We supply barn fittings to hay farms. Customers with a track under the ridge need a hay carrier: a trolley that takes a forkful of hay from the wagon and carries it along the track into the loft.

1. Duty. One steady pull on one rope lifts the load, secures it to the trolley and then moves the trolley. The trolley stays at the loading stop until the load is secured. The load stays on until a light cord has hauled the trolley back to the stop.
2. Load. 350 kg of hay plus 40 kg of fork and pulley, with no permanent set at 1.5 times that.
3. Pull. 2.5 kN on the rope should be enough.
4. Track. Existing steel track, 57 to 60 mm wide, held by 12 mm thick hangers along its centre line. Wheels run on it either side of the hangers.
5. Track stop. Existing, 32 mm wide, under the track. Its turned-down ends slope at 35 degrees and reach 30.5 mm below the running surface. Its lifting ramps slope at 15 degrees, from 40 mm up to 29.5 mm below that surface.
6. Rope and fork pulley. 19 mm manila rope. The pulley hangs in a loop of the rope. Its round head is 30 mm across and 16 mm thick, on a neck 18 mm across and 30 mm long.
7. Catching. It should catch a pulley that comes up 15 mm off centre in any direction, and hold it while the load swings 25 degrees.
8. Both lofts. It must serve either end of the barn without coming off the track or having its rope unthreaded.
9. Size. At most 420 mm long and 210 mm deep below the running surface, because headroom is short.
10. Mass. At most 14 kg, because one person carries it up a ladder.
11. Surroundings. Chaff, dust, damp and frost, with months of standing idle. An oil can is the only upkeep.
12. Volume and price. 5,000 a year, as a middle-priced tool. Cost matters, but it must last for many seasons.

## Design

**What the rope and the load ask for**

The load is 390 kg. I add a tenth for wet hay and a jerky start: 390 × 1.1 × 9.81 = 4.2 kN, and I design for 4.3 kN. The pulley hangs in a loop, so two falls share this. With about 5% for friction, the pull is 4,300 / 2 × 1.05 = 2.26 kN. At 10% for each turning sheave, the pulley's and the carrier's, a usual figure for manila, it is 4,300 / 1.9 / 0.9 = 2.5 kN.

There are three load cases: lifting, with the trolley held against the stop; latching, when the pull peaks; and travelling, with the whole load on the latch.

I draw the carrier standing on its wheels, as it does on the bench. Heights in the drawing therefore run downward in service, and the track's running surface is at 85.5 mm.

**Serving both ends of the barn**

A fixed rope frame would need its rope rethreaded for the other loft, so the frame must turn under the carriage. A 20 mm king bolt would carry 4.3 kN at only 14 MPa, but it would fill the axis, where the lock has to pass between track stop and latch. I use a ring instead. A rim of 145 mm turns in a groove between two half collars, with 1 mm of axial play. It bears on a ring 5.5 mm wide: 4,300 N on 2,410 mm² is 1.8 MPa.

Splitting the carriage through this collar traps the rim without a separate retaining ring. Both side frames are then the same casting, turned end for end.

**Getting past the hangers**

Through axles would cross the hangers, so each of the four wheels is overhung on its own stub axle. The axle heads leave 18.8 mm between them. With the flanges hard over on the narrowest track, the carrier sits 2.5 mm off the middle, which leaves 6.9 mm beside a hanger that needs 6 mm.

The wheels have 76 mm treads and 95 mm flanges, on a wheelbase of 284 mm. While the stop holds the carrier, the rope pulls about 58 mm below the point of contact. That shifts 2,260 × 58 / 284 = 460 N from one pair of wheels to the other, so all four stay on the track.

**A latch that works by weight**

The carrier always hangs the same way up, so gravity can return every piece of the latch, and no return spring has to survive months of damp.

A single hook would press its lock sideways with 4,300 × 44.5 / 71 = 2.7 kN. Two opposed dogs press with half of that each, and the forces cancel across the lock.

Each dog is a lever on a pin 54 mm from the middle, with a C-shaped jaw inboard and a tail reaching up into the swivel. Open, the hooks stand 41 mm apart and the 30 mm head passes between them. It pushes up the two triggers, the hooks swing in beneath it, and notches close round its neck with a gap of 19 mm. A flared throat in the rope frame centres the head along the track.

The hook's root is about 12 × 28 mm. With 2,150 N on a lever of 18 mm it sees about 60 MPa, against a yield of 310 MPa.

**One lock for load and trolley**

The drop lock is a 72 mm round plug, so it blocks the dogs at any angle of the swivel. Its two arms stay in line with the track, and their lugs engage the stop.

- **Parked:** the open tails prop the plug up, and the lugs hold the trolley.
- **Latched:** the tails swing clear and the lock falls 9.6 mm, to the end of its 11 mm stroke. Its plug blocks the tails, and its lugs pass 2.5 mm under the stop's ends.
- **Returning:** the stop's ramps lift the lugs, the plug clears the tails and the dogs fall open.

The lugs have 35 degree bevels, so the rope's pull against the stop also drives the lock down. Brackets on the side frames guide the arms close to the lugs, which keeps their bending lever short. The brackets are 39 mm apart and clear the 32 mm stop even with the carrier hard over.

**Sheaves and rope**

Two 105 mm sheaves sit 244 mm apart, with grooves of 10.5 mm radius for the 19 mm rope. The groove's bottom is 84 mm across, a tight bend for manila. Larger sheaves would spare the rope but deepen the carrier. The brief leaves 21 mm for that, so their size stays open until a rope has been tested for life. A horn over each fork keeps the rope in its groove and takes the knot. Each sheave turns on a steel bush clamped between the cheeks, so tightening the bolt cannot pinch it.

**Iron, rivets and bar**

At 5,000 carriers a year, sand casting suits the shaped pieces, with machining only where faces fit or run.

- **Side frames, rope frame, dogs and lock** are ductile iron, because they take shocks. They have 2 degrees of draft and 2 mm of stock on machined faces. A core forms the rope frame's mouth, throat and forks. The side frame's thick lock bracket needs its own riser, a cost I accept for the short lever.
- **Wheels and sheaves** are cast iron, bored, with an oil hole in each hub.
- **Stub axles and dog pins** are cold-headed from C10C steel and peened over. Shoulders keep the peening away from the journals.
- **Bushes** are turned from free-cutting steel bar.

The castings and rivets are painted. Ears and forks are both 58 mm thick, so one bought M10 x 70 square-head bolt, with spring washer and square nut, serves all four places.

**Closing the carriage last**

1. Rivet the wheels and stub axles to each side frame.
2. Tilt the dogs into the rope frame, pin them and check that they fall open.
3. Fit the bushed sheaves and bolt them.
4. Put the lock into the rope frame's bore.
5. Close the side frames round the rim and the lock's arms, and bolt the ears.
6. Oil it, work the lock on a short rail and proof-load it.

**Check against the brief**

1. **Duty:** provided for by the lock; to be tested on a real stop.
2. **Load:** missed at latching, otherwise to be tested. The hook's root reaches about 90 MPa at 1.5 times 4.3 kN, but latching such a load could take the frames' inside corners past yield locally.
3. **Pull:** not shown for lifting: 2.26 to 2.5 kN leaves little or nothing below your 2.5, so the friction must be measured before release. Missed at latching, where I estimate 2.6 to 3.3 kN, and about 4 kN if the lock runs dry. Friction also keeps the dogs open, so I know no cheap cure: can you pull 4 kN for a moment?
4. **Track:** met with the carrier level, with 0.9 mm left beside a hanger. Missed with the load swinging across the track: beyond about 10 degrees, an angle still to be tested, it can lift the wheels on one side. The brief asks for 25, so each side frame needs a ledge close under the track, to stop the lift before a tipping axle head meets a hanger, which happens sooner than the 9.5 mm flanges clear the track. Its height awaits the track's thickness, and passing a hanger with the load swinging is to be tested.
5. **Track stop:** the lugs and brackets fit it; the drop is to be tested.
6. **Rope and pulley:** the rope and the head fit, the head with 5.5 mm each side between the hooks and 3 mm in the throat. The neck isn't sure to: the notches are left as cast, which can use up its 0.5 mm, so they must be wider.
7. **Catching:** missed across the track, where I expect about 10 mm; along it, about 22 mm. Too far off, one dog shuts alone and the load must be lowered and lifted again. The open noses must stand 30 + 2 × 17 = 64 mm apart, not about 50, so that a head 15 mm off clears their tips by 2 mm; their wider flare must clear the swinging pulley. Holding is to be tested; I expect 30 degrees, but across the track the neck tilts only about 14 before it pries at the hooks. The notches must flare more, or the hooks be shown to bear it.
8. **Both lofts:** met, with a full turn.
9. **Size:** met, at 379 mm long and 189 mm below the running surface.
10. **Mass:** met as modelled, at 12.4 kg; to be weighed again with the changes below.
11. **Surroundings:** oil holes and the open track side give access; wear, rust and jamming by chaff or ice are to be tested.
12. **Volume and price:** the processes suit the volume; the price is not costed.

The least reserve is in the frames' inside corners. I estimate 240 to 280 MPa there, locally, at a latching pull of 3.3 kN. At 4 kN, with the lock dry, that scales to 290 to 340 MPa, against a yield of 310 MPa, so the lock must be kept oiled. At 1.5 times the load that makes up to 340 × 1.5 = 510 MPa, so the corners must be thickened to hold even with the lock dry. The loaded lock covers each tail by only about 6 mm, of which 5 mm is flat. More cover would need a longer stroke, and the stop lifts the lock only 10.5 mm. The pressure and wear on the tails must therefore be worked out.

The model that follows doesn't yet have the thicker corners, the ledges, the wider noses or the wider notches. I hold back its release for all four, which together may add 1.6 kg at most, for the open points above and for your answer on the pull.

design.py (build123d, millimetres) builds the pieces and their assembly, and ends with product, the parts list, where each made piece names the folder of its shop programs. Its other words: bodies: what moves as one, the first standing still; joins: how the copies of a body hold; joints: a tree, each at 0 in the pose drawn; holds_by: the pair that keeps a setting, or hand, or load; stops: copies that meet at the end of a range; rolls: how it runs on the floor; order: each copy with the way it comes from, and how far; show: about six seconds of the product at work; stands: false if it is held, hung or bolted down; mounted: what a wall, door or bench holds; set: formed after fitting; along: threaded on before the wire is fixed; carries: the load of its use; yearly: how many are made in a year; spec: the ratings, loads, sizes and flows of such a product; turn: leaves its place by turning.

FILE: design.py
"""Swivel hay carrier, standing upside down on its track wheels."""

from math import cos, radians, sin, tan

from build123d import *


DRAFT, STOCK, EDGE_R = 2, 2, 2  # foundry draft in degrees; metal left on faces that are machined; cast edges
SWIVEL = -8  # the rope frame's angle to the track
END_PLAY = 0.6  # of wheels and sheaves
OIL_D, OIL_L, OIL_SLANT, WHEEL_OIL_Z, SHEAVE_OIL_Z = 4, 12, 25, 14.5, 6.5  # an oil hole in each hub

# Track wheel; heights from the hub's outer face. Treads and flanges take a 2 1/4 inch steel track.
FLANGE_D, FLANGE_FROM, FLANGE_TO, WHEEL_RIM_D = 95, 1, 6, 67
WHEEL_SPOKES, WHEEL_SPOKE_W, WHEEL_PARTING = 7, 11, FLANGE_TO + STOCK
TREAD_D, WHEEL_W, WHEEL_HUB_D, WHEEL_HUB_L, WHEEL_BORE = 76, 22, 28, 23, 16
SPOKE_T, HUB_RING = 7, 4.5  # spoke thickness, and the web round the hub

# Stub axle and dog pin: shoulder rivets, whose thin tails are spun over without swelling the journals
AXLE_PEEN_D, AXLE_PEEN_H, PIN_HEAD_D, PIN_HEAD_H, PIN_PEEN_D, PIN_PEEN_H = 16, 3.5, 14, 3, 11, 2.5
AXLE_HOLE, AXLE_HEAD_D, AXLE_HEAD_H, DOG_BORE, PIN_TAIL_HOLE, DRILL_POINT = 13, 22, 4, 12, 8, 118
JOURNAL_D, JOURNAL_L, SHANK_D = WHEEL_BORE - 0.15, WHEEL_HUB_L + END_PLAY, AXLE_HOLE - 0.1
PIN_D, PIN_HOLE, PIN_TAIL_D = DOG_BORE - 0.3, DOG_BORE - 0.2, PIN_TAIL_HOLE - 0.1

# Square-head bolts M10 x 70 and square nuts
BOLT_D, BOLT_L, BOLT_THREAD, BOLT_HOLE, SQUARE, HEAD_H, NUT_H = 10, 70, 26, 10.5, 16, 7, 8
BOLT_SEAT = 29  # from the middle plane to the faces under head and washer
WASHER_D, WASHER_T, WASHER_SPLIT = 16, 2.5, 0.4  # a spring washer of square section locks each nut

# Swivel
NECK_D, NECK_TOP, SHOULDER_TOP = 132, 156, 162
COLLAR_D, COLLAR_Z, COLLAR_TOP, COLLAR_BORE = 160, 128, 154, NECK_D + 2
RIM_D, RIM_Z, RIM_T, RIM_PLAY, DECK_TOP, PLUG_BORE, RECESS_D = 145, 139.5, 7, 0.5, 150, 73, 84
GROOVE_D = RIM_D + 1

# Side frame; depths from the middle plane, outlines as (x, z, corner radius)
AXLE_X, AXLE_Z, BOSS_D, BOSS_IN, BOSS_OUT = 142, FLANGE_D / 2, 30, 37, 56
EAR_X, EAR_Z, EAR_D, EAR_NECK = 90, 142, 24, 19
WEB_Y, WEB_T, RIB_W = 40, 8, 7
LEG_X, LEG_Z, LEG_R, LEG_RIB_R, LEG_RIB_H = 143, 134, 67, 75, 9  # the leg's edge and rib are arcs about one centre
WEB = [(0, 22.5, 0), (38, 22.5, 3), (45, 32, 3), (151, 41, 3), (154, LEG_Z - LEG_R, 9), (LEG_X - LEG_R, LEG_Z - LEG_R, LEG_R), (LEG_X - LEG_R, 152, 9),
       (58, 152, 3), (59, 127, 10), (65, 106, 20), (75, 89, 2), (69, 87, 2), (62, 94, 3), (51.5, 90, 3), (51.5, 71.5, 5), (0, 71.5, 0)]
WEB_WINDOW = [(61.5, 45.5, 2), (113, 51, 1.5), (68, 71, 5), (61.5, 69, 2)]
BAR_SLOT_L, BAR_SLOT_W, BAR_SLOT_Z = 103, 9.5, 49
BRACE = [(76, 59, 45, 13, 0), (87, 60, 45.5, 20, 2), (100, 51.5, 50, 18.5, 14), (114, 45, 57.5, 17.5, 28), (133, 41, 64, 22, 33)]  # z, x, depth, width, twist
BRACE_T = 7
GUIDE_Z, GUIDE_IN, SEAT_Z, SEAT_Y, BRACKET_W, BRACKET_ROOT = 117, 19.5, 130, 45, 30, 52  # a bracket guides the lock close to its lugs
BRACKET = [(-GUIDE_IN, GUIDE_Z, 2), (-33, GUIDE_Z, 8), (-70, 130, 0), (-70, 136, 0), (-60, 136, 8), (-SEAT_Y, SEAT_Z + STOCK, 8), (-GUIDE_IN, SEAT_Z + STOCK, 2)]  # y, z, radius

# Rope frame
SHEAVE_X, SHEAVE_Z, HUB_D, SILL_Z = 122, 221, 35, 171.5
FORK_Y, CHEEK_T, HUB_IN, WALL = 17.5, 6, 15.5, 5.5
MOUTH, MOUTH_R = [(146, 126, 83), (185, 132, 84), (210, 138, 87), (230, 145, 93), (255, 151, 108)], 33  # z, length, width
LIP_L, LIP_W, LIP_R, LIP_Z, LIP_DIP, LIP_T = 152, 114, 39, 251, 10, 8
CHEEK = [(54, 165.5, 3), (142, 165.5, 2.5), (134, 177, 16), (134, 213, 4), (130, 228, 4), (130, 247, 7), (101, 255, 10), (90, 265, 3), (68, 240, 3), (54, 240, 3)]
CHEEK_WINDOWS = [[(107, 229, 3), (107, 236, 4), (90, 246, 12), (79, 244, 5), (74.5, 229, 2)], [(62, 180, 2), (115, 180, 3), (115, 205, 4), (107, 213, 4), (66, 213, 2)]]
SHEAVE_SLOT = [(0, 163, 0), (67, 163, 0), (82, 256, 0), (0, 256, 0)]
HORN = [(98, 4, 2.5), (114, -6, 12), (124, -24, 4), (141, -23, 3), (143, -14, 3), (165, -17, 2.5), (138, 4, 2.5)]  # in the horn's sloping plane
HORN_TOP, HORN_SLOPE = 167, 28
HORN_X, HORN_Z, HORN_D, HORN_Y, HORN_STUD_D = 133, 147, 23, 14.5, 9
HORN_FLOOR = (150, 152, 24, 7, 3)  # x, z, length, height, radius
HORN_RIB = [(131.5, 18, 212, 9), (131.5, 18, 196, 10.5), (133, 18, 181, 12), (140, 17, 169, 14), (149, 13.5, 160, 13), (157.5, 9, 152.5, 7)]  # x, depth, z, height
LIP_RIB = [(66, 18, 238, 27), (74, 18, 245, 20), (82, 18, 253, 13), (89.5, 18, 261, 6.5)]
PIVOT_Y, PIVOT_Z, KNUCKLE_IN, KNUCKLE_OUT = 54, 226, 33, 40
KNUCKLE = [(19, -27, 0), (-14, -10, 14), (-14, 13, 11), (14, 21, 0)]  # about the dog's pin
PIN_GRIP, PIN_SEAT = KNUCKLE_OUT + 0.3, KNUCKLE_IN + 1  # the pin's shoulder sits in the drill's point, inside the far knuckle
# The throat is a flared stirrup across the mouth: it leads the fork pulley's head to the middle, and its floor stops the open dogs
THROAT_X, THROAT_Z, THROAT_T, FLARE_Z, FLARE = 18, 192, 6, 221, 22

# Sheave, grooved for 3/4 inch rope
SHEAVE_D, SHEAVE_RIM_D, SHEAVE_SPOKES, SHEAVE_SPOKE_W = 105, 75, 5, 15
SHEAVE_W, ROPE_GROOVE_R, SHEAVE_HUB_D, SHEAVE_HUB_L, SHEAVE_BORE = 29, 10.5, 30, 2 * HUB_IN - END_PLAY, 16
BUSH_D, BUSH_BORE, BUSH_L = SHEAVE_BORE - 0.1, 10.5, 2 * HUB_IN - 0.05  # it slips between the cheeks

PLUG_D, PLUG_TOP, CONE, CROWN_D, PLUG_WALL, BRIM_D, BRIM_T, STROKE = PLUG_BORE - 1, 147, 27, 28, 6, RECESS_D - 4, 4, 11
CROWN_Z, RECESS_TOP = PLUG_TOP + (PLUG_D - CROWN_D) / 2 * tan(radians(CONE)), SEAT_Z + BRIM_T + STROKE
LOCK_W, LOCK_IN, LOCK_OUT, ARM_END = 16, 17, 28, 111.5
GUIDE_W, GUIDE_Y = LOCK_W + 0.6, LOCK_OUT + 0.15
# The lugs take a track stop 32 wide. Its turned-down ends slope 35 degrees and reach z = 116; its lifting ramps slope 15 degrees,
# from z = 125.5, which clears the collar by 2, to z = 115
LUG_IN, LUG_Z, LUG_T, BEVEL_X, BEVEL_SLOPE, RAMP_X, RAMP_SLOPE = 10, 107.5, 7, 4.5, 35, 2, 15
LUG_ROOT_R, ARM_FLARE = 2, 25  # the arms flare toward both ends, and take in the stop wherever the wheels run on the track

# Dog; sizes from its pin, y inward
BARREL_D, BARREL_L, PEG_X, PEG_W, PEG_TOP = 27, 2 * KNUCKLE_IN - 2.5, -24, 5, 16
TAIL, TAIL_OUT, TAIL_IN = [(0, -4, 0), (30, -4, 3), (30, -15, 4), (18.5, -24, 16), (17, -62, 20), (12, -69, 4), (0, -69, 0)], 3, 14
PANEL, PANEL_H = [(0, -8, 0), (19, -8, 3), (10, -22, 14), (10, -67, 3), (0, -67, 0)], 6.5
DIMPLES, DIMPLE_W = [(-30, 9), (-50, 20)], 6  # z, length
PIP_Z, PIP_D = -17, 7
FOOT_W, FOOT_R, HEEL_H, HEEL_Y, TOE_H, TOE_R, TOE_PLAY, SOLE_RELIEF, SWING = 20, 77, 10, 12.3, 14, 1.5, 3, 4, 32
TOE_Y, TOE_LEAN = PIVOT_Y - PLUG_D / 2 - TOE_PLAY, TOE_PLAY / FOOT_R  # the toe leans, so that it lies flat on the plug once the load takes up its play

PROPPED = PIVOT_Z - PLUG_TOP - (FOOT_R + SOLE_RELIEF * sin(radians(SWING - CONE)) - (PIVOT_Y - PLUG_D / 2) * sin(radians(CONE))) / cos(radians(CONE))
# The jaws take a fork pulley's round head, 30 wide and 16 thick, on a neck 18 wide and 30 long. Open, the hooks' noses
# are a funnel that leads it in; shut, their notches close round the neck
JAW_W, JAW_L, HOOK_FACE, NOSE_Y, NOSE_Z, NOTCH_R, NOTCH_LEAN = 30, 44.5, 8, 49.5, 24, 10.5, 7
TRIGGER_L, TRIGGER_FACE, GAP_Y, GAP_R = 48, -18, 29, 9
JAW = [(0, 13, 0), (21, 11.5, 6), (31, NOSE_Z + 0.5, 4), (NOSE_Y + STOCK, NOSE_Z - 0.2, 1.5), (JAW_L + STOCK, HOOK_FACE - 1.8, 1.5), (GAP_Y + STOCK, HOOK_FACE - 2.4, 7),
       (GAP_Y + STOCK, TRIGGER_FACE + 2.4, 7), (TRIGGER_L, TRIGGER_FACE + 1.8, 1), (TRIGGER_L - 0.5, -23.5, 3), (TAIL_IN + 0.5, -29, 5), (TAIL_IN - 1, -40, 0), (0, -40, 0)]  # as cast
DOG_WINDOW = [(0, 30, 0), (KNUCKLE_IN + 1, 30, 0), (KNUCKLE_IN + 1, -17, 3), (21.5, -27, 14), (20.5, -65, 10), (13.5, -72, 3), (13.5, -79.5, 2), (0, -79.5, 0)]

SIDES = [Rot(Z=0), Rot(Z=180)]
STANDING, HANGING = (Align.CENTER, Align.CENTER, Align.MIN), (Align.CENTER, Align.CENTER, Align.MAX)


def outline(corners, mirrored=False):
    """A face through corners (x, y, radius); a mirrored one starts and ends on its middle line."""
    if mirrored:
        corners = corners[1:-1] + [(-x, y, r) for x, y, r in corners[-2:0:-1]]
    with BuildSketch() as face:
        with BuildLine():
            FilletPolyline([c[:2] for c in corners], radius=[c[2] for c in corners], close=True)
        make_face()
    return face.sketch


def disc(x, y, d):
    with BuildSketch() as face, Locations((x, y)):
        Circle(d / 2)
    return face.sketch


def oblong(x, y, w, h, r):
    with BuildSketch() as face, Locations((x, y)):
        RectangleRounded(w, h, r)
    return face.sketch


def pad(sketch, height, edge=EDGE_R, plane=Plane.XZ):
    """A cast pad with drafted sides and a rounded top edge, on the plane's front, or with a negative height on its back."""
    with BuildPart() as raised:
        extrude(sketch, abs(height), dir=(0, 0, 1))
        draft(raised.faces().sort_by(Axis.Z)[1:-1], Plane.XY, DRAFT)
        if edge:
            fillet(raised.faces().sort_by(Axis.Z)[-1].edges(), edge)
        if height < 0:
            mirror(about=Plane.XY, mode=Mode.REPLACE)
    return plane * raised.part


def rib(stations, foot=0):
    """A round-topped rib through stations (x, depth, z, height); its foot flares into the web."""
    half = RIB_W / 2
    with BuildPart() as ridge:
        for k, (x, depth, z, height) in enumerate(stations):
            before, after = stations[max(k - 1, 0)], stations[min(k + 1, len(stations) - 1)]
            flank = [(0, half + foot, 0), (2, half - 0.5, 2.5)] if foot else [(0, half, 0)]
            with BuildSketch(Plane((x, -depth, z), x_dir=(0, -1, 0), z_dir=(after[0] - before[0], 0, after[2] - before[2]))):
                add(outline([(h, -w, r) for h, w, r in flank] + [(height, -2.3, EDGE_R), (height, 2.3, EDGE_R)] + flank[::-1]))
        loft()
    return ridge.part


def spokes(count, width, hub_d, rim_d):
    """A spoked web, drafted both ways from z = 0."""
    with BuildSketch() as windows:
        Circle(rim_d / 2 - 0.8)
        Circle(hub_d / 2 + HUB_RING, mode=Mode.SUBTRACT)
        with PolarLocations(0, count):
            Rectangle(rim_d, width, align=(Align.MIN, Align.CENTER), mode=Mode.SUBTRACT)
        fillet(windows.vertices(), width / 7)
    with BuildSketch() as web:
        Circle(rim_d / 2 + 4)
        add(windows.sketch, mode=Mode.SUBTRACT)
    with BuildPart() as both:
        add(pad(web.sketch, SPOKE_T / 2, plane=Plane.XY))
        mirror(about=Plane.XY)
    return both.part


def hub_roots(wheel, hub, middle):
    """The two circles where a wheel's web meets its hub."""
    return wheel.edges().filter_by(GeomType.CIRCLE).filter_by(lambda edge: abs(edge.radius - hub) < 1 and abs(abs(edge.arc_center.Z - middle) - SPOKE_T / 2) < 0.1)


def oil_way(bore, z):
    """Where an oil hole starts inside a hub's bore; it slants out past the rim."""
    return Plane((bore / 3, 0, z), z_dir=(cos(radians(OIL_SLANT)), 0, sin(radians(OIL_SLANT))))


def make_track_wheel(cast=False):
    more = STOCK if cast else 0
    lean = more / 3  # draft on the faces that are turned square
    flange, tread, rim, hub = FLANGE_D / 2 + more, TREAD_D / 2 + more, WHEEL_RIM_D / 2, WHEEL_HUB_D / 2
    with BuildPart() as wheel:
        with BuildSketch(Plane.XZ):
            add(outline([(rim, WHEEL_PARTING, 0), (rim + 2.5, FLANGE_FROM, 2.5), (flange - lean, FLANGE_FROM, EDGE_R), (flange, FLANGE_TO + more, 0),
                         (tread + lean, FLANGE_TO + more, 0.8 + more), (tread, WHEEL_W, 1.5), (rim + 0.5, WHEEL_W, 1.5)]))
            Polygon((0, -more), (hub - 1, -more), (hub, WHEEL_PARTING), (hub - 1, WHEEL_HUB_L + more), (0, WHEEL_HUB_L + more), align=None)
        revolve()
        with Locations((0, 0, WHEEL_PARTING)):
            add(spokes(WHEEL_SPOKES, WHEEL_SPOKE_W, WHEEL_HUB_D, WHEEL_RIM_D))
        fillet(hub_roots(wheel, hub, WHEEL_PARTING), EDGE_R)
        if not cast:
            Hole(WHEEL_BORE / 2, 2 * WHEEL_HUB_L)
            with Locations(oil_way(WHEEL_BORE, WHEEL_OIL_Z)):
                Cylinder(OIL_D / 2, OIL_L, align=STANDING, mode=Mode.SUBTRACT)
    return wheel.part


def make_sheave(cast=False):
    r, rim, half, hub = SHEAVE_D / 2, SHEAVE_RIM_D / 2, SHEAVE_W / 2, SHEAVE_HUB_D / 2
    hub_end = SHEAVE_HUB_L / 2 + (STOCK if cast else 0)
    with BuildPart() as sheave:
        with BuildSketch(Plane.XZ):
            add(outline([(rim, 0, 0), (rim + 0.5, 6.5, 6), (r - 6, half, EDGE_R), (r - 0.1, half, 1.5), (r + 0.3, 0, 0)]))
            with Locations((r, 0)):
                Circle(ROPE_GROOVE_R, mode=Mode.SUBTRACT)
            Polygon((0, 0), (hub, 0), (hub - 1, hub_end), (0, hub_end), align=None)
            mirror(about=Plane.XZ)
        revolve()
        add(spokes(SHEAVE_SPOKES, SHEAVE_SPOKE_W, SHEAVE_HUB_D, SHEAVE_RIM_D))
        fillet(hub_roots(sheave, hub, 0), EDGE_R)
        if not cast:
            Hole(SHEAVE_BORE / 2, SHEAVE_W)
            with Locations(oil_way(SHEAVE_BORE, SHEAVE_OIL_Z)):
                Cylinder(OIL_D / 2, OIL_L, align=STANDING, mode=Mode.SUBTRACT)
    return sheave.part


def make_side_frame(cast=False):
    back, joint, face = Plane.XZ.offset(WEB_Y), Plane.XZ.offset(-STOCK), WEB_Y + WEB_T - 0.5
    bore, outside = COLLAR_BORE / 2, COLLAR_D / 2
    leg = [(LEG_X - LEG_RIB_R * cos(radians(a)), face, LEG_Z - LEG_RIB_R * sin(radians(a)), LEG_RIB_H) for a in range(0, 75, 14)]
    with BuildSketch() as web:
        add(outline(WEB, mirrored=True))
        add([outline([(side * x, z, r) for x, z, r in WEB_WINDOW]) for side in (1, -1)], mode=Mode.SUBTRACT)
        with Locations((0, BAR_SLOT_Z)):
            SlotOverall(BAR_SLOT_L, BAR_SLOT_W, mode=Mode.SUBTRACT)
    # one end's brace, leg rib, axle boss and ear
    with BuildPart() as end:
        for z, x, depth, width, twist in BRACE:
            with BuildSketch(Plane.XY.offset(z)), Locations((x, -depth)):
                RectangleRounded(width, BRACE_T, 2.5, rotation=twist)
        loft()
        add([rib([(60, face, COLLAR_TOP - 6, 5), *leg, (AXLE_X - 2, face, AXLE_Z + 8, 6.5)], foot=2),
             pad(disc(AXLE_X, AXLE_Z, BOSS_D), BOSS_OUT - WEB_Y + STOCK, 6, back),
             pad(disc(AXLE_X, AXLE_Z, BOSS_D), BOSS_IN - WEB_Y - STOCK, 0, back),
             pad(disc(EAR_X, EAR_Z, EAR_D), BOLT_SEAT + 2 * STOCK, EDGE_R, joint),
             pad(oblong(EAR_X - EAR_D / 2, EAR_Z, EAR_D, EAR_NECK, 4), BOLT_SEAT, EDGE_R, joint)])
    with BuildPart() as bracket:
        with BuildSketch(Plane.YZ):
            add(outline(BRACKET))
        extrude(amount=BRACKET_ROOT, both=True)
        with BuildSketch():
            add(outline([(0, -GUIDE_IN + 1, 0), (BRACKET_W / 2, -GUIDE_IN + 1, 3), (BRACKET_ROOT / 2, 1 - bore, 0), (BRACKET_ROOT / 3, -2 - bore, 0), (0, -2 - bore, 0)], mirrored=True))
        extrude(amount=RIM_Z, mode=Mode.INTERSECT)
    with BuildPart() as cuts:
        # joint face, collar bore and swivel groove
        with Locations((0, 0, EAR_Z)):
            Box(3 * EAR_X, 2 * STOCK, 2 * EAR_D, align=(Align.CENTER, Align.MIN, Align.CENTER))
        with Locations((0, 0, RIM_Z - RIM_PLAY)):
            Cylinder(GROOVE_D / 2, RIM_T + 2 * RIM_PLAY, align=STANDING)
            Cylinder(bore, COLLAR_TOP - COLLAR_Z, align=STANDING)
        # the lock's guide, and the seat of the raised lock
        with Locations((0, 0, SEAT_Z)):
            Box(GUIDE_W, 2 * GUIDE_Y, 3 * (SEAT_Z - GUIDE_Z))
            Box(BRACKET_ROOT, 2 * SEAT_Y, 2 * STOCK, align=STANDING)
        # seats and holes for axles and bolts
        with Locations(Plane.XZ), Locations((-AXLE_X, AXLE_Z), (AXLE_X, AXLE_Z)):
            Cylinder(AXLE_HOLE / 2, 2 * BOSS_OUT)
            with Locations((0, 0, BOSS_OUT + STOCK), (0, 0, BOSS_IN - STOCK)):
                Cylinder(BOSS_D / 2 + 1, 2 * STOCK)
        with Locations(Plane.XZ), Locations((-EAR_X, EAR_Z), (EAR_X, EAR_Z)):
            Cylinder(BOLT_HOLE / 2, 2 * BOLT_SEAT)
            with Locations((0, 0, BOLT_SEAT + STOCK)):
                Cylinder(EAR_D / 2 + 0.5, 2 * STOCK)
    with BuildPart() as frame:
        with BuildSketch(Plane.XZ):
            add(outline([(bore - STOCK, COLLAR_Z - 0.5, 1), (outside, COLLAR_Z + 0.5, 2.5), (outside, COLLAR_TOP - 1, 5), (bore - STOCK, COLLAR_TOP, 1)]))
        revolve()
        split(bisect_by=joint)
        add([pad(web.sketch, WEB_T, EDGE_R, back), bracket.part, end.part, end.part.mirror(Plane.YZ)])
        if not cast:
            add(cuts.part, mode=Mode.SUBTRACT)
    return frame.part


def mouth(wall=0):
    """The flared mouth, or with a wall the room inside it."""
    with BuildPart() as funnel:
        for z, length, width in MOUTH:
            with BuildSketch(Plane.XY.offset(max(z, DECK_TOP) if wall else z)):
                RectangleRounded(length - 2 * wall, width - 2 * wall, MOUTH_R - wall)
        loft()
        if wall:
            fillet(funnel.faces().sort_by(Axis.Z)[0].edges(), 3)
    return funnel.part


def lip_arch(top, thickness):
    """The lip seen from the side: an arched band."""
    end = LIP_L / 2 + 4
    with BuildSketch() as band:
        with BuildLine():
            over, under = [ThreePointArc((-end, z - LIP_DIP), (0, z), (end, z - LIP_DIP)) for z in (top, top - thickness)]
            Line(over @ 0, under @ 0)
            Line(over @ 1, under @ 1)
        make_face()
    return band.sketch

def rope_frame_outside():
    """The rope frame before its core hollows it."""
    inner, face, slope = Plane.XZ.offset(FORK_Y), FORK_Y + CHEEK_T - 0.5, radians(HORN_SLOPE)
    with BuildSketch() as cheek:
        add(outline(CHEEK))
        add([outline(window) for window in CHEEK_WINDOWS], mode=Mode.SUBTRACT)
    # one cheek of a fork, with its hub, ribs and half of the rope horn
    with BuildPart() as fork:
        add([pad(cheek.sketch, CHEEK_T, EDGE_R, inner),
             pad(disc(SHEAVE_X, SHEAVE_Z, HUB_D), BOLT_SEAT - FORK_Y + STOCK, 5, inner),
             pad(disc(SHEAVE_X, SHEAVE_Z, HUB_D), HUB_IN - FORK_Y - STOCK, 0, inner),
             pad(outline(HORN), CHEEK_T, EDGE_R, Plane((0, -FORK_Y, HORN_TOP), x_dir=(1, 0, 0), z_dir=(0, -cos(slope), -sin(slope)))),
             pad(disc(HORN_X, HORN_Z, HORN_D), HORN_Y, 3),
             pad(disc(HORN_X, HORN_Z - 1, HORN_STUD_D), HORN_Y + 2.5),
             pad(oblong(*HORN_FLOOR), HORN_Y + 1)])
        add([rib([(46, face, SILL_Z, 9.5), (136, face, SILL_Z, 7)], foot=1.5),
             rib([(52, face, SHEAVE_Z, 9.5), (SHEAVE_X - 10, face, SHEAVE_Z, 5)], foot=1.5),
             rib(HORN_RIB), rib(LIP_RIB)])
    with BuildPart() as knuckle:
        add(pad(oblong((KNUCKLE_IN + KNUCKLE_OUT) / 2, 0, KNUCKLE_OUT - KNUCKLE_IN + 1.4, 64, 2), 36, 0, Plane.XZ.offset(-20)))
        with BuildSketch(Plane.YZ):
            add(outline(KNUCKLE))
        extrude(amount=2 * KNUCKLE_OUT, mode=Mode.INTERSECT)
        fillet(knuckle.edges().filter_by(lambda edge: edge.center().Y < 10 and abs(edge.tangent_at().X) < 0.5), 1.5)
    with BuildPart() as lip:
        add(pad(lip_arch(LIP_Z + 2, LIP_T + 2), LIP_W / 2 + 1, 0))
        with BuildSketch(Plane.XY.offset(PIVOT_Z)):
            RectangleRounded(LIP_L, LIP_W, LIP_R)
        extrude(amount=LIP_W, mode=Mode.INTERSECT)
        fillet(lip.edges().filter_by(lambda edge: edge.center().Y < -1), EDGE_R)
    rim, neck = RIM_D / 2 + STOCK, NECK_D / 2 + STOCK
    with BuildPart() as frame:
        add(mouth())
        extrude(Plane.XZ * lip_arch(LIP_Z + 17, 20), LIP_W, both=True, mode=Mode.SUBTRACT)
        with BuildSketch(Plane.XZ):
            Polygon((0, RIM_Z - STOCK), (rim, RIM_Z - STOCK), (rim, RIM_Z + RIM_T + STOCK), (neck, RIM_Z + RIM_T + STOCK + 1), (neck, NECK_TOP - 0.5),
                    (PLUG_BORE / 2, SHOULDER_TOP), (0, SHOULDER_TOP), align=None)
        revolve()
        quarter = [fork.part, Pos(0, -PIVOT_Y, PIVOT_Z) * knuckle.part]
        half = [lip.part] + quarter + [part.mirror(Plane.YZ) for part in quarter]
        add(half + [part.mirror(Plane.XZ) for part in half])
    return frame.part


def throat():
    """A stirrup that flares along the track, and narrows across it to the floor on which the open dogs' tails land."""
    swing, floor, lean = radians(SWING), THROAT_Z - THROAT_T, THROAT_T * sin(radians(45))
    tail = lambda z: PIVOT_Y - (TAIL_IN + (PIVOT_Z - z) * sin(swing)) / cos(swing)
    with BuildPart() as stirrup:
        with BuildSketch(Plane.XZ):
            add(outline([(0, THROAT_Z, 0), (THROAT_X, THROAT_Z, 3), (THROAT_X, FLARE_Z, 8), (THROAT_X + FLARE, FLARE_Z + FLARE, 2.5),
                         (THROAT_X + FLARE + lean, FLARE_Z + FLARE - lean, 2.5), (THROAT_X + THROAT_T, FLARE_Z + THROAT_T - 2 * lean, 3),
                         (THROAT_X + THROAT_T, floor, 8), (0, floor, 0)], mirrored=True))
        extrude(amount=LIP_W, both=True)
        with BuildSketch(Plane.YZ):
            add(outline([(0, floor - 1, 0), (tail(floor - 1), floor - 1, 0), (tail(THROAT_Z), THROAT_Z, 0), (tail(FLARE_Z) - 5, FLARE_Z, 8),
                         (PIVOT_Y, PIVOT_Z + 5, 0), (PIVOT_Y, LIP_Z, 0), (0, LIP_Z, 0)], mirrored=True))
        extrude(amount=LIP_L, both=True, mode=Mode.INTERSECT)
    return stirrup.part


def rope_frame_room():
    """What the core keeps open: the mouth round its throat, the sheave slots and the dogs' windows."""
    with BuildPart() as window:
        add(pad(outline(DOG_WINDOW, mirrored=True), 42, 0, Plane.XZ.offset(-22)))
        with BuildSketch(Plane.YZ):
            Polygon((-25, PEG_TOP + 0.5), (3, PEG_TOP + 1.5), (25, 40), (-25, 40), align=None)  # the lip bridges the window, clear of the open hook
        extrude(amount=KNUCKLE_OUT, both=True, mode=Mode.SUBTRACT)
    with BuildPart() as room:
        add(mouth(WALL))
        with Locations((0, 0, RIM_Z)):
            Cylinder(PLUG_BORE / 2 - STOCK, 2 * (DECK_TOP - RIM_Z) + 2)
        with BuildSketch(Plane.XZ):
            add(outline(SHEAVE_SLOT, mirrored=True))
        extrude(amount=FORK_Y, both=True)
        add(throat(), mode=Mode.SUBTRACT)
        add([side * Pos(0, -PIVOT_Y, PIVOT_Z) * window.part for side in SIDES])
    return room.part


def pin_shank(d, tail_d, head, tip):
    """Half the section of a dog pin's shank, or of its hole: the journal, a shoulder shaped like a drill's point, and the tail."""
    shoulder = lambda across: (across / 2, -PIN_SEAT - (PIN_HOLE - across) / 2 / tan(radians(DRILL_POINT / 2)), 0)
    return outline([(0, head, 0), (d / 2, head, 0), shoulder(d), shoulder(tail_d), (tail_d / 2, -tip, 0), (0, -tip, 0)])


def make_rope_frame():
    with BuildPart() as cuts:
        # swivel rim and neck, the recess that ends the lock's drop, and the lock's bore
        with BuildSketch(Plane.XZ):
            Polygon((0, COLLAR_Z), (COLLAR_D / 2, COLLAR_Z), (COLLAR_D / 2, NECK_TOP + 1), (NECK_D / 2, NECK_TOP + 1), (NECK_D / 2, RIM_Z + RIM_T), (RIM_D / 2, RIM_Z + RIM_T),
                    (RIM_D / 2, RIM_Z), (RECESS_D / 2, RIM_Z), (RECESS_D / 2, RECESS_TOP), (PLUG_BORE / 2, RECESS_TOP), (PLUG_BORE / 2, SHOULDER_TOP), (0, SHOULDER_TOP), align=None)
        revolve()
        # hub faces and bolt holes
        with Locations(Plane.XZ), Locations((-SHEAVE_X, SHEAVE_Z), (SHEAVE_X, SHEAVE_Z)):
            Cylinder(HUB_D / 2 + 1, 2 * HUB_IN)
            Cylinder(BOLT_HOLE / 2, BOLT_L)
            with Locations((0, 0, BOLT_SEAT + STOCK), (0, 0, -BOLT_SEAT - STOCK)):
                Cylinder(HUB_D / 2, 2 * STOCK)
        # stepped holes for the dog pins
        with Locations(*SIDES), Locations(Location((0, -PIVOT_Y, PIVOT_Z), (0, 90, 0))):
            add(revolve(Plane.XZ * pin_shank(PIN_HOLE, PIN_TAIL_HOLE, PIN_GRIP + 1, PIN_GRIP + 1), mode=Mode.PRIVATE))
    with BuildPart() as frame:
        add(rope_frame_outside())
        add([rope_frame_room(), cuts.part], mode=Mode.SUBTRACT)
    return frame.part


def make_dog(cast=False):
    end, toe, tail = BARREL_L / 2 + STOCK, TOE_H + STOCK, outline(TAIL, mirrored=True)
    # the hook that carries the fork pulley, and the trigger that the rising pulley pushes
    with BuildPart() as jaw:
        add(pad(oblong(0, 0, JAW_W, 2 * FOOT_R, EDGE_R), -PIVOT_Y, 0))
        with BuildSketch(Plane.YZ):
            add(outline(JAW))
        extrude(amount=JAW_W, both=True, mode=Mode.INTERSECT)
        with Locations(Location((0, PIVOT_Y + 1, HOOK_FACE), (NOTCH_LEAN, 0, 0))):  # it leans, so that the neck may swing
            Cylinder(NOTCH_R, 1.5 * NOSE_Z, mode=Mode.SUBTRACT)
    with BuildPart() as dog:
        with BuildSketch():
            add(outline([(0, 0, 0), (end + 0.5, 0, 0), (end, BARREL_D / 2, 7), (0, BARREL_D / 2, 0)], mirrored=True))
        revolve(axis=Axis.X)
        add([jaw.part, pad(tail, TAIL_OUT), pad(tail, -TAIL_IN), pad(outline(PANEL, mirrored=True), PANEL_H),
             pad(oblong(PEG_X, PEG_TOP - 4, PEG_W, 8, 2), 8, 1.5), pad(disc(0, PIP_Z, PIP_D), PANEL_H + 2),
             pad(oblong(0, HEEL_H / 2 - FOOT_R - STOCK / 2, FOOT_W, HEEL_H + STOCK, EDGE_R), HEEL_Y + STOCK, 0),  # heel: meets the collar when the dog is shut
             pad(oblong(0, TOE_H - toe / 2 - FOOT_R, FOOT_W, toe, EDGE_R), -TOE_Y - STOCK - 0.5, 0)])  # toe: bears on the dropped lock
        add([pad(oblong(0, z, DIMPLE_W, length, 2.5), -2.5, 1, Plane.XZ.offset(PANEL_H + 1)) for z, length in DIMPLES], mode=Mode.SUBTRACT)
        if not cast:
            with BuildSketch(Plane.YZ) as finished:
                with Locations((-SOLE_RELIEF, 0)):
                    Circle(FOOT_R)  # the sole falls away toward the toe: the closing dog never has to lift the lock, and friction keeps the open one open
                add(outline([(-HEEL_Y, -FOOT_R, 0), (TOE_Y, -FOOT_R, 0), (TOE_Y + toe * TOE_LEAN, toe - FOOT_R, 0), (PIVOT_Y, TRIGGER_FACE - GAP_R, 0), (PIVOT_Y, TRIGGER_FACE, 0),
                             (GAP_Y, TRIGGER_FACE, GAP_R), (GAP_Y, HOOK_FACE, GAP_R), (JAW_L, HOOK_FACE, 0), (NOSE_Y, NOSE_Z, 0), (NOSE_Y, BARREL_D, 0),
                             (-BARREL_D, BARREL_D, 0), (-HEEL_Y, HEEL_H + STOCK - FOOT_R, 0)]), mode=Mode.INTERSECT)
                fillet(finished.vertices().sort_by_distance((TOE_Y, -FOOT_R))[0], TOE_R)
                Circle(DOG_BORE / 2, mode=Mode.SUBTRACT)
            extrude(amount=BARREL_L / 2, both=True, mode=Mode.INTERSECT)
    return dog.part


def lug_slopes(x, z, angle):
    """Two wedges that slope a lug's face from x to its ends."""
    rise = LOCK_W * tan(radians(angle))
    with BuildSketch(Plane.XZ) as wedges:
        add(outline([(x, z, 0), (x + LOCK_W, z + rise, 0), (x + LOCK_W, z - rise, 0), (x, z - rise, 0)]))
        mirror(about=Plane.YZ)
    return wedges.sketch


def make_drop_lock(cast=False):
    more = STOCK if cast else 0
    r, brim, inside, lug_top = PLUG_D / 2 + more, BRIM_D / 2, PLUG_D / 2 - PLUG_WALL, LUG_Z + LUG_T
    with BuildPart() as lead_in:
        with BuildSketch(Plane.YZ.offset(RAMP_X)):
            add(outline([(0, lug_top, 0), (LOCK_IN, lug_top, LUG_ROOT_R), (LOCK_IN, PLUG_TOP, 0), (0, PLUG_TOP, 0)]))
        extrude(amount=LOCK_W, dir=(1, tan(radians(ARM_FLARE)), -tan(radians(RAMP_SLOPE))))
    # two arms, whose flanks and backs run in the guides, and whose lugs ride the track stop
    with BuildPart() as arms:
        with BuildSketch(Plane.YZ):
            add(outline([(LOCK_IN - 4, CROWN_Z - PLUG_WALL + 1, 0), (LOCK_IN, PLUG_TOP, 6), (LOCK_IN, lug_top, LUG_ROOT_R), (LUG_IN, lug_top, 1.5), (LUG_IN, LUG_Z, 1.5), (LOCK_IN, LUG_Z, 5),
                         (LOCK_OUT + STOCK, ARM_END + 0.5, 1.5), (LOCK_OUT + STOCK, SEAT_Z, 0), (inside + 2, SEAT_Z, 0), (inside + 2, PLUG_TOP, 0)]))
            mirror(about=Plane.YZ)
        extrude(amount=LOCK_W / 2 + STOCK, both=True)
        # lead-ins for the stop's ramps, which lift the dropped lock and centre the carrier
        add([side * part for side in SIDES for part in (lead_in.part, lead_in.part.mirror(Plane.XZ))], mode=Mode.SUBTRACT)
        # bevels: the rope pulls them against the stop's turned-down ends, which drive the lock home
        extrude(lug_slopes(BEVEL_X, LUG_Z, BEVEL_SLOPE), brim, both=True, mode=Mode.SUBTRACT)
        if not cast:
            with BuildSketch(Plane.XY.offset(SEAT_Z)):
                Circle(brim)
                Rectangle(LOCK_W, 2 * LOCK_OUT, mode=Mode.SUBTRACT)
            extrude(amount=LUG_Z - SEAT_Z, mode=Mode.SUBTRACT)
    # the plug: its cone rests on the open dogs, its side blocks the shut ones, and its brim ends the stroke both ways
    with BuildPart() as lock:
        with BuildSketch(Plane.XZ):
            add(outline([(0, CROWN_Z + more, 0), (CROWN_D / 2, CROWN_Z + more, 0), (r, PLUG_TOP + more / 2, more), (r + more / 4, SEAT_Z + BRIM_T + more, 0.8),
                         (brim + more * 0.9, SEAT_Z + BRIM_T + more, more / 2), (brim + more, SEAT_Z, 0), (inside, SEAT_Z, 0), (inside - 0.5, PLUG_TOP - 3, 3),
                         (CROWN_D / 2 - 1, CROWN_Z - PLUG_WALL, 6), (0, CROWN_Z - PLUG_WALL, 0)]))
        revolve()
        add(arms.part)
    return lock.part


def rivet_head(d, h, z, way):
    """Half the section of a pan head that stands on z."""
    return outline([(0, z, 0), (d / 2, z, 0), (d / 2, z + way * h * 0.6, h / 3), (d / 4, z + way * h, d / 3), (0, z + way * h, 0)])


def make_stub_axle(tail=0):
    """The shoulder is at z = 0, with the journal above it. With a tail, the axle before it is peened."""
    grip = BOSS_OUT - BOSS_IN + tail
    with BuildPart() as axle:
        with BuildSketch(Plane.XZ):
            Rectangle(SHANK_D / 2, grip, align=(Align.MIN, Align.MAX))
            Rectangle(JOURNAL_D / 2, JOURNAL_L, align=(Align.MIN, Align.MIN))
            add(rivet_head(AXLE_HEAD_D, AXLE_HEAD_H, JOURNAL_L, 1))
            if not tail:
                add(rivet_head(AXLE_PEEN_D, AXLE_PEEN_H, -grip, -1))
        revolve()
    return axle.part


def make_dog_pin(tail=0):
    """With a tail, the pin before it is peened."""
    with BuildPart() as pin:
        with BuildSketch(Plane.XZ):
            add(pin_shank(PIN_D, PIN_TAIL_D, PIN_GRIP, PIN_GRIP + tail))
            add(rivet_head(PIN_HEAD_D, PIN_HEAD_H, PIN_GRIP, 1))
            if not tail:
                add(rivet_head(PIN_PEEN_D, PIN_PEEN_H, -PIN_GRIP, -1))
        revolve()
    return pin.part


def make_sheave_bush():
    """Clamped between the cheeks, it keeps the bolt from pinching the sheave."""
    with BuildPart() as bush:
        Cylinder(BUSH_D / 2, BUSH_L)
        chamfer(bush.edges().filter_by(GeomType.CIRCLE), 0.5)
        Hole(BUSH_BORE / 2)
    return bush.part


def square_head(height):
    """A bolt's head or a nut, with its corners turned off."""
    with BuildPart() as block:
        Box(SQUARE, SQUARE, height, align=STANDING)
        with BuildSketch(Plane.XZ):
            Polygon((0, 0), (SQUARE * 0.75, 0), (SQUARE * 0.75, height - 3), (SQUARE * 0.45, height), (0, height), align=None)
        revolve(mode=Mode.INTERSECT)
    return block.part


def make_bolt():
    with BuildPart() as bolt:
        Cylinder(BOLT_D / 2, BOLT_L, align=HANGING)
        chamfer(bolt.faces().sort_by(Axis.Z)[0].edges(), 1)
        add(square_head(HEAD_H))
    return bolt.part


def make_nut():
    with BuildPart() as nut:
        add(square_head(NUT_H))
        Hole(BOLT_D / 2)
    return nut.part


def make_spring_washer():
    """Pressed flat, as it lies under the nut."""
    with BuildPart() as washer:
        Cylinder(WASHER_D / 2, WASHER_T, align=STANDING)
        Hole(WASHER_D / 2 - WASHER_T, WASHER_T)
        with Locations(Location((WASHER_D / 2, 0, WASHER_T / 2), (30, 0, 0))):
            Box(WASHER_D / 2, WASHER_SPLIT, 4 * WASHER_T, mode=Mode.SUBTRACT)
    return washer.part


# Where the copies stand
TURNED, ACROSS = Rot(Z=SWIVEL), Rot(X=90)
AXLES = [side * Pos(x, -BOSS_IN, AXLE_Z) * Rot(X=-90) for side in SIDES for x in (-AXLE_X, AXLE_X)]
SHEAVES = [TURNED * side * Pos(SHEAVE_X, 0, SHEAVE_Z) * ACROSS for side in SIDES]
EARS = [side * Pos(-EAR_X, 0, EAR_Z) * ACROSS for side in SIDES]
PIVOTS = [TURNED * side * Pos(0, -PIVOT_Y, PIVOT_Z) for side in SIDES]

if __name__ == "__main__":
    side_frame, wheel, axle, sheave, bush = make_side_frame(), make_track_wheel(), make_stub_axle(), make_sheave(), make_sheave_bush()
    dog, pin, bolt, washer, nut = make_dog(), make_dog_pin(), make_bolt(), make_spring_washer(), make_nut()
    assembly = Compound(children=[
        *[side * side_frame for side in SIDES],  # Side frame
        *[place * Pos(Z=END_PLAY / 2) * Rot(Z=turn) * wheel for place, turn in zip(AXLES, (-3, 20, 10, 35))],  # Track wheel
        *[place * axle for place in AXLES],  # Stub axle
        TURNED * make_rope_frame(),  # Rope frame-1
        *[place * Rot(Z=turn) * sheave for place, turn in zip(SHEAVES, (45, 5))],  # Sheave
        *[place * bush for place in SHEAVES],  # Sheave bush
        *[place * dog for place in PIVOTS],  # Dog
        *[place * Rot(Y=90) * pin for place in PIVOTS],  # Dog pin
        make_drop_lock(),  # Drop lock-1
        *[place * Pos(Z=BOLT_SEAT) * bolt for place in SHEAVES + EARS],  # Bolt
        *[place * Rot(X=180) * Pos(Z=BOLT_SEAT) * washer for place in SHEAVES + EARS],  # Spring washer
        *[place * Rot(X=180) * Pos(Z=BOLT_SEAT + WASHER_T) * Rot(Z=turn) * nut for place, turn in zip(SHEAVES + EARS, (0, 35, 0, 0))],  # Nut
    ])

RATED, ROPE_PULL = 4300, 2260
RUST = "#7d5a45 paint"
IRON, TOUGH_IRON, RIVET_STEEL = "cast iron", "ductile iron", "cold-heading steel C10C"
at = lambda place: list(place.position)
along = lambda place: list(Plane(place).z_dir)
numbered = lambda name, *counts: [f"{name}-{k}" for k in counts]
back = lambda way: [-v for v in way]
PIN_WAYS = [along(place * Rot(Y=90)) for place in PIVOTS]

product = {
    "name": "Swivel hay carrier",
    "yearly": 5000,
    "pieces": {
        "Side frame": {"folder": "side_frame", "material": TOUGH_IRON, "finish": RUST},
        "Rope frame": {"folder": "rope_frame", "material": TOUGH_IRON, "finish": RUST},
        "Dog": {"folder": "dog", "material": TOUGH_IRON, "finish": RUST},
        "Drop lock": {"folder": "drop_lock", "material": TOUGH_IRON, "finish": RUST},
        "Track wheel": {"folder": "track_wheel", "material": IRON, "finish": RUST},
        "Sheave": {"folder": "sheave", "material": IRON, "finish": RUST},
        "Stub axle": {"folder": "stub_axle", "material": RIVET_STEEL, "finish": RUST, "set": True},
        "Dog pin": {"folder": "dog_pin", "material": RIVET_STEEL, "finish": RUST, "set": True},
        "Sheave bush": {"folder": "sheave_bush", "material": "free-cutting steel 11SMnPb30", "finish": "blackened steel"},
        "Bolt": {"bought": "square-head bolt M10 x 70, class 4.6", "material": "steel", "finish": RUST,
                 "threads": [{"male": True, "d": BOLT_D, "pitch": 1.5, "from": [0, 0, -BOLT_L], "to": [0, 0, BOLT_THREAD - BOLT_L]}]},
        "Spring washer": {"bought": "spring lock washer M10, DIN 7980, square section, 10.2 x 16 x 2.5", "material": "steel", "finish": RUST, "grams": 2},
        "Nut": {"bought": "square nut M10, DIN 557", "material": "steel", "finish": RUST,
                "threads": [{"male": False, "d": BOLT_D, "pitch": 1.5, "from": [0, 0, 0], "to": [0, 0, NUT_H]}]},
    },
    "bodies": {
        "carriage": numbered("Side frame", 1, 2) + numbered("Stub axle", 1, 2, 3, 4) + [f"{name}-{k}" for name in ("Bolt", "Spring washer", "Nut") for k in (3, 4)],
        "rope frame": ["Rope frame-1"] + [f"{name}-{k}" for name in ("Sheave bush", "Dog pin", "Bolt", "Spring washer", "Nut") for k in (1, 2)],
        **{f"wheel {k}": [f"Track wheel-{k}"] for k in (1, 2, 3, 4)},
        **{f"sheave {k}": [f"Sheave-{k}"] for k in (1, 2)},
        **{f"dog {k}": [f"Dog-{k}"] for k in (1, 2)},
        "lock": ["Drop lock-1"],
    },
    "joins": [[f"Stub axle-{k}", f"Side frame-{(k + 1) // 2}", "stake"] for k in (1, 2, 3, 4)] + [[f"Dog pin-{k}", "Rope frame-1", "stake"] for k in (1, 2)],

    "joints": [
        {"name": "swivel", "type": "hinge", "on": "carriage", "moves": "rope frame", "at": [0, 0, RIM_Z], "axis": [0, 0, 1]},
        {"name": "lock", "type": "slide", "on": "carriage", "moves": "lock", "at": [0, 0, SEAT_Z], "axis": [0, 0, 1], "range": [0, STROKE], "holds_by": "load"},
        *[{"name": f"wheel {k}", "type": "hinge", "on": "carriage", "moves": f"wheel {k}", "at": at(place), "axis": [0, 1, 0]} for k, place in enumerate(AXLES, 1)],
        *[{"name": f"sheave {k}", "type": "hinge", "on": "rope frame", "moves": f"sheave {k}", "at": at(place), "axis": along(SHEAVES[0])} for k, place in enumerate(SHEAVES, 1)],
        *[{"name": f"dog {k}", "type": "hinge", "on": "rope frame", "moves": f"dog {k}", "at": at(place), "axis": PIN_WAYS[k - 1], "range": [0, SWING], "holds_by": "load"} for k, place in enumerate(PIVOTS, 1)],
    ],
    "stops": [
        {"joint": "lock", "at": 0, "between": ["Drop lock-1", "Side frame-1"]},
        {"joint": "lock", "at": STROKE, "between": ["Drop lock-1", "Rope frame-1"]},
        *[{"joint": f"dog {k}", "at": 0, "between": [f"Dog-{k}", f"Side frame-{k}"]} for k in (1, 2)],
        *[{"joint": f"dog {k}", "at": SWING, "between": [f"Dog-{k}", "Rope frame-1"]} for k in (1, 2)],
    ],
    "rolls": {"along": [1, 0, 0], "wheels": [[f"wheel {k}", f"Track wheel-{k}"] for k in (1, 2, 3, 4)]},
    # At work it hangs by its wheels the other way up, so the load pulls toward +z, with the lock dropped between the toes
    "stands": False, "mounted": numbered("Track wheel", 1, 2, 3, 4),
    "carries": [{"on": ["Dog-1", "Dog-2"], "newtons": RATED, "way": [0, 0, 1]}],
    "spec": {"size": [379, 160, 274], "grams": 12400, "loads": [
        *[{"on": f"Dog-{k}", "newtons": RATED / 2, "way": [0, 0, 1], "at": at(place * Pos(0, JAW_L - 2.5, HOOK_FACE))} for k, place in enumerate(PIVOTS, 1)],
        *[{"on": "Drop lock-1", "newtons": round(RATED / 2 * JAW_L / FOOT_R), "way": [0, -side, 0], "at": [0, side * PLUG_D / 2, PLUG_TOP - 3]} for side in (1, -1)],  # the toes
        {"on": "Sheave-1", "newtons": round(ROPE_PULL * 2**0.5), "way": [1, 0, 1], "at": at(SHEAVES[0])},
        {"on": "Drop lock-1", "newtons": ROPE_PULL, "way": [-1, 0, 0], "at": [LOCK_W / 2, (LUG_IN + LOCK_IN) / 2, LUG_Z + LUG_T / 2]}]},
    "order": [
        *[{"group": f"side {k}", "steps": [
            {"put": [f"Side frame-{k}"]},
            {"put": numbered("Track wheel", 2 * k - 1, 2 * k), "from": along(AXLES[2 * k - 1]), "travel": 50},
            {"put": numbered("Stub axle", 2 * k - 1, 2 * k), "from": along(AXLES[2 * k - 1]), "travel": 70}]} for k in (1, 2)],
        {"put": ["Rope frame-1"]},
        *[step for k in (1, 2) for step in (
            {"put": [f"Dog-{k}"], "from": along(PIVOTS[k - 1] * ACROSS), "travel": 80,  # tilted, so that the hook's nose passes under the lip
             "turn": {"at": at(PIVOTS[k - 1] * Pos(Z=30)), "axis": PIN_WAYS[k - 1], "angle": -19}},
            {"put": [f"Dog pin-{k}"], "from": PIN_WAYS[k - 1], "travel": 220},
            {"group": f"bushed sheave {k}", "steps": [{"put": [f"Sheave-{k}"]}, {"put": [f"Sheave bush-{k}"], "from": along(SHEAVES[k - 1]), "travel": 40}]},
            {"put": [f"@bushed sheave {k}"], "from": [0, 0, 1], "travel": 110},
            {"put": [f"Bolt-{k}"], "from": along(SHEAVES[k - 1]), "travel": 90},
            {"put": [f"Spring washer-{k}"], "from": back(along(SHEAVES[k - 1])), "travel": 30},
            {"put": [f"Nut-{k}"], "from": back(along(SHEAVES[k - 1])), "travel": 30})],
        {"put": ["Drop lock-1"], "from": [0, 0, -1], "travel": 40},
        {"put": ["@side 1"], "from": [0, -1, 0], "travel": 110},
        {"put": ["@side 2"], "from": [0, 1, 0], "travel": 110},
        *[step for k in (3, 4) for step in (
            {"put": [f"Bolt-{k}"], "from": along(EARS[k - 3]), "travel": 90},
            {"put": [f"Spring washer-{k}"], "from": back(along(EARS[k - 3])), "travel": 30},
            {"put": [f"Nut-{k}"], "from": back(along(EARS[k - 3])), "travel": 30})],
    ],
    "show": [
        {"move": {"dog 1": SWING, "dog 2": SWING}, "seconds": 0.6},
        {"move": {"lock": PROPPED}, "seconds": 0.2},
        {"move": {"sheave 1": 360}, "seconds": 1},
        {"move": {"dog 1": 0, "dog 2": 0}, "seconds": 0.6},
        {"move": {"lock": STROKE}, "seconds": 0.4},
        {"move": {"roll": 150}, "seconds": 1},
        {"move": {"roll": 0}, "seconds": 1},
        {"move": {"lock": 0}, "seconds": 0.4},
        {"move": {"swivel": 180}, "seconds": 1.6},
    ],
}
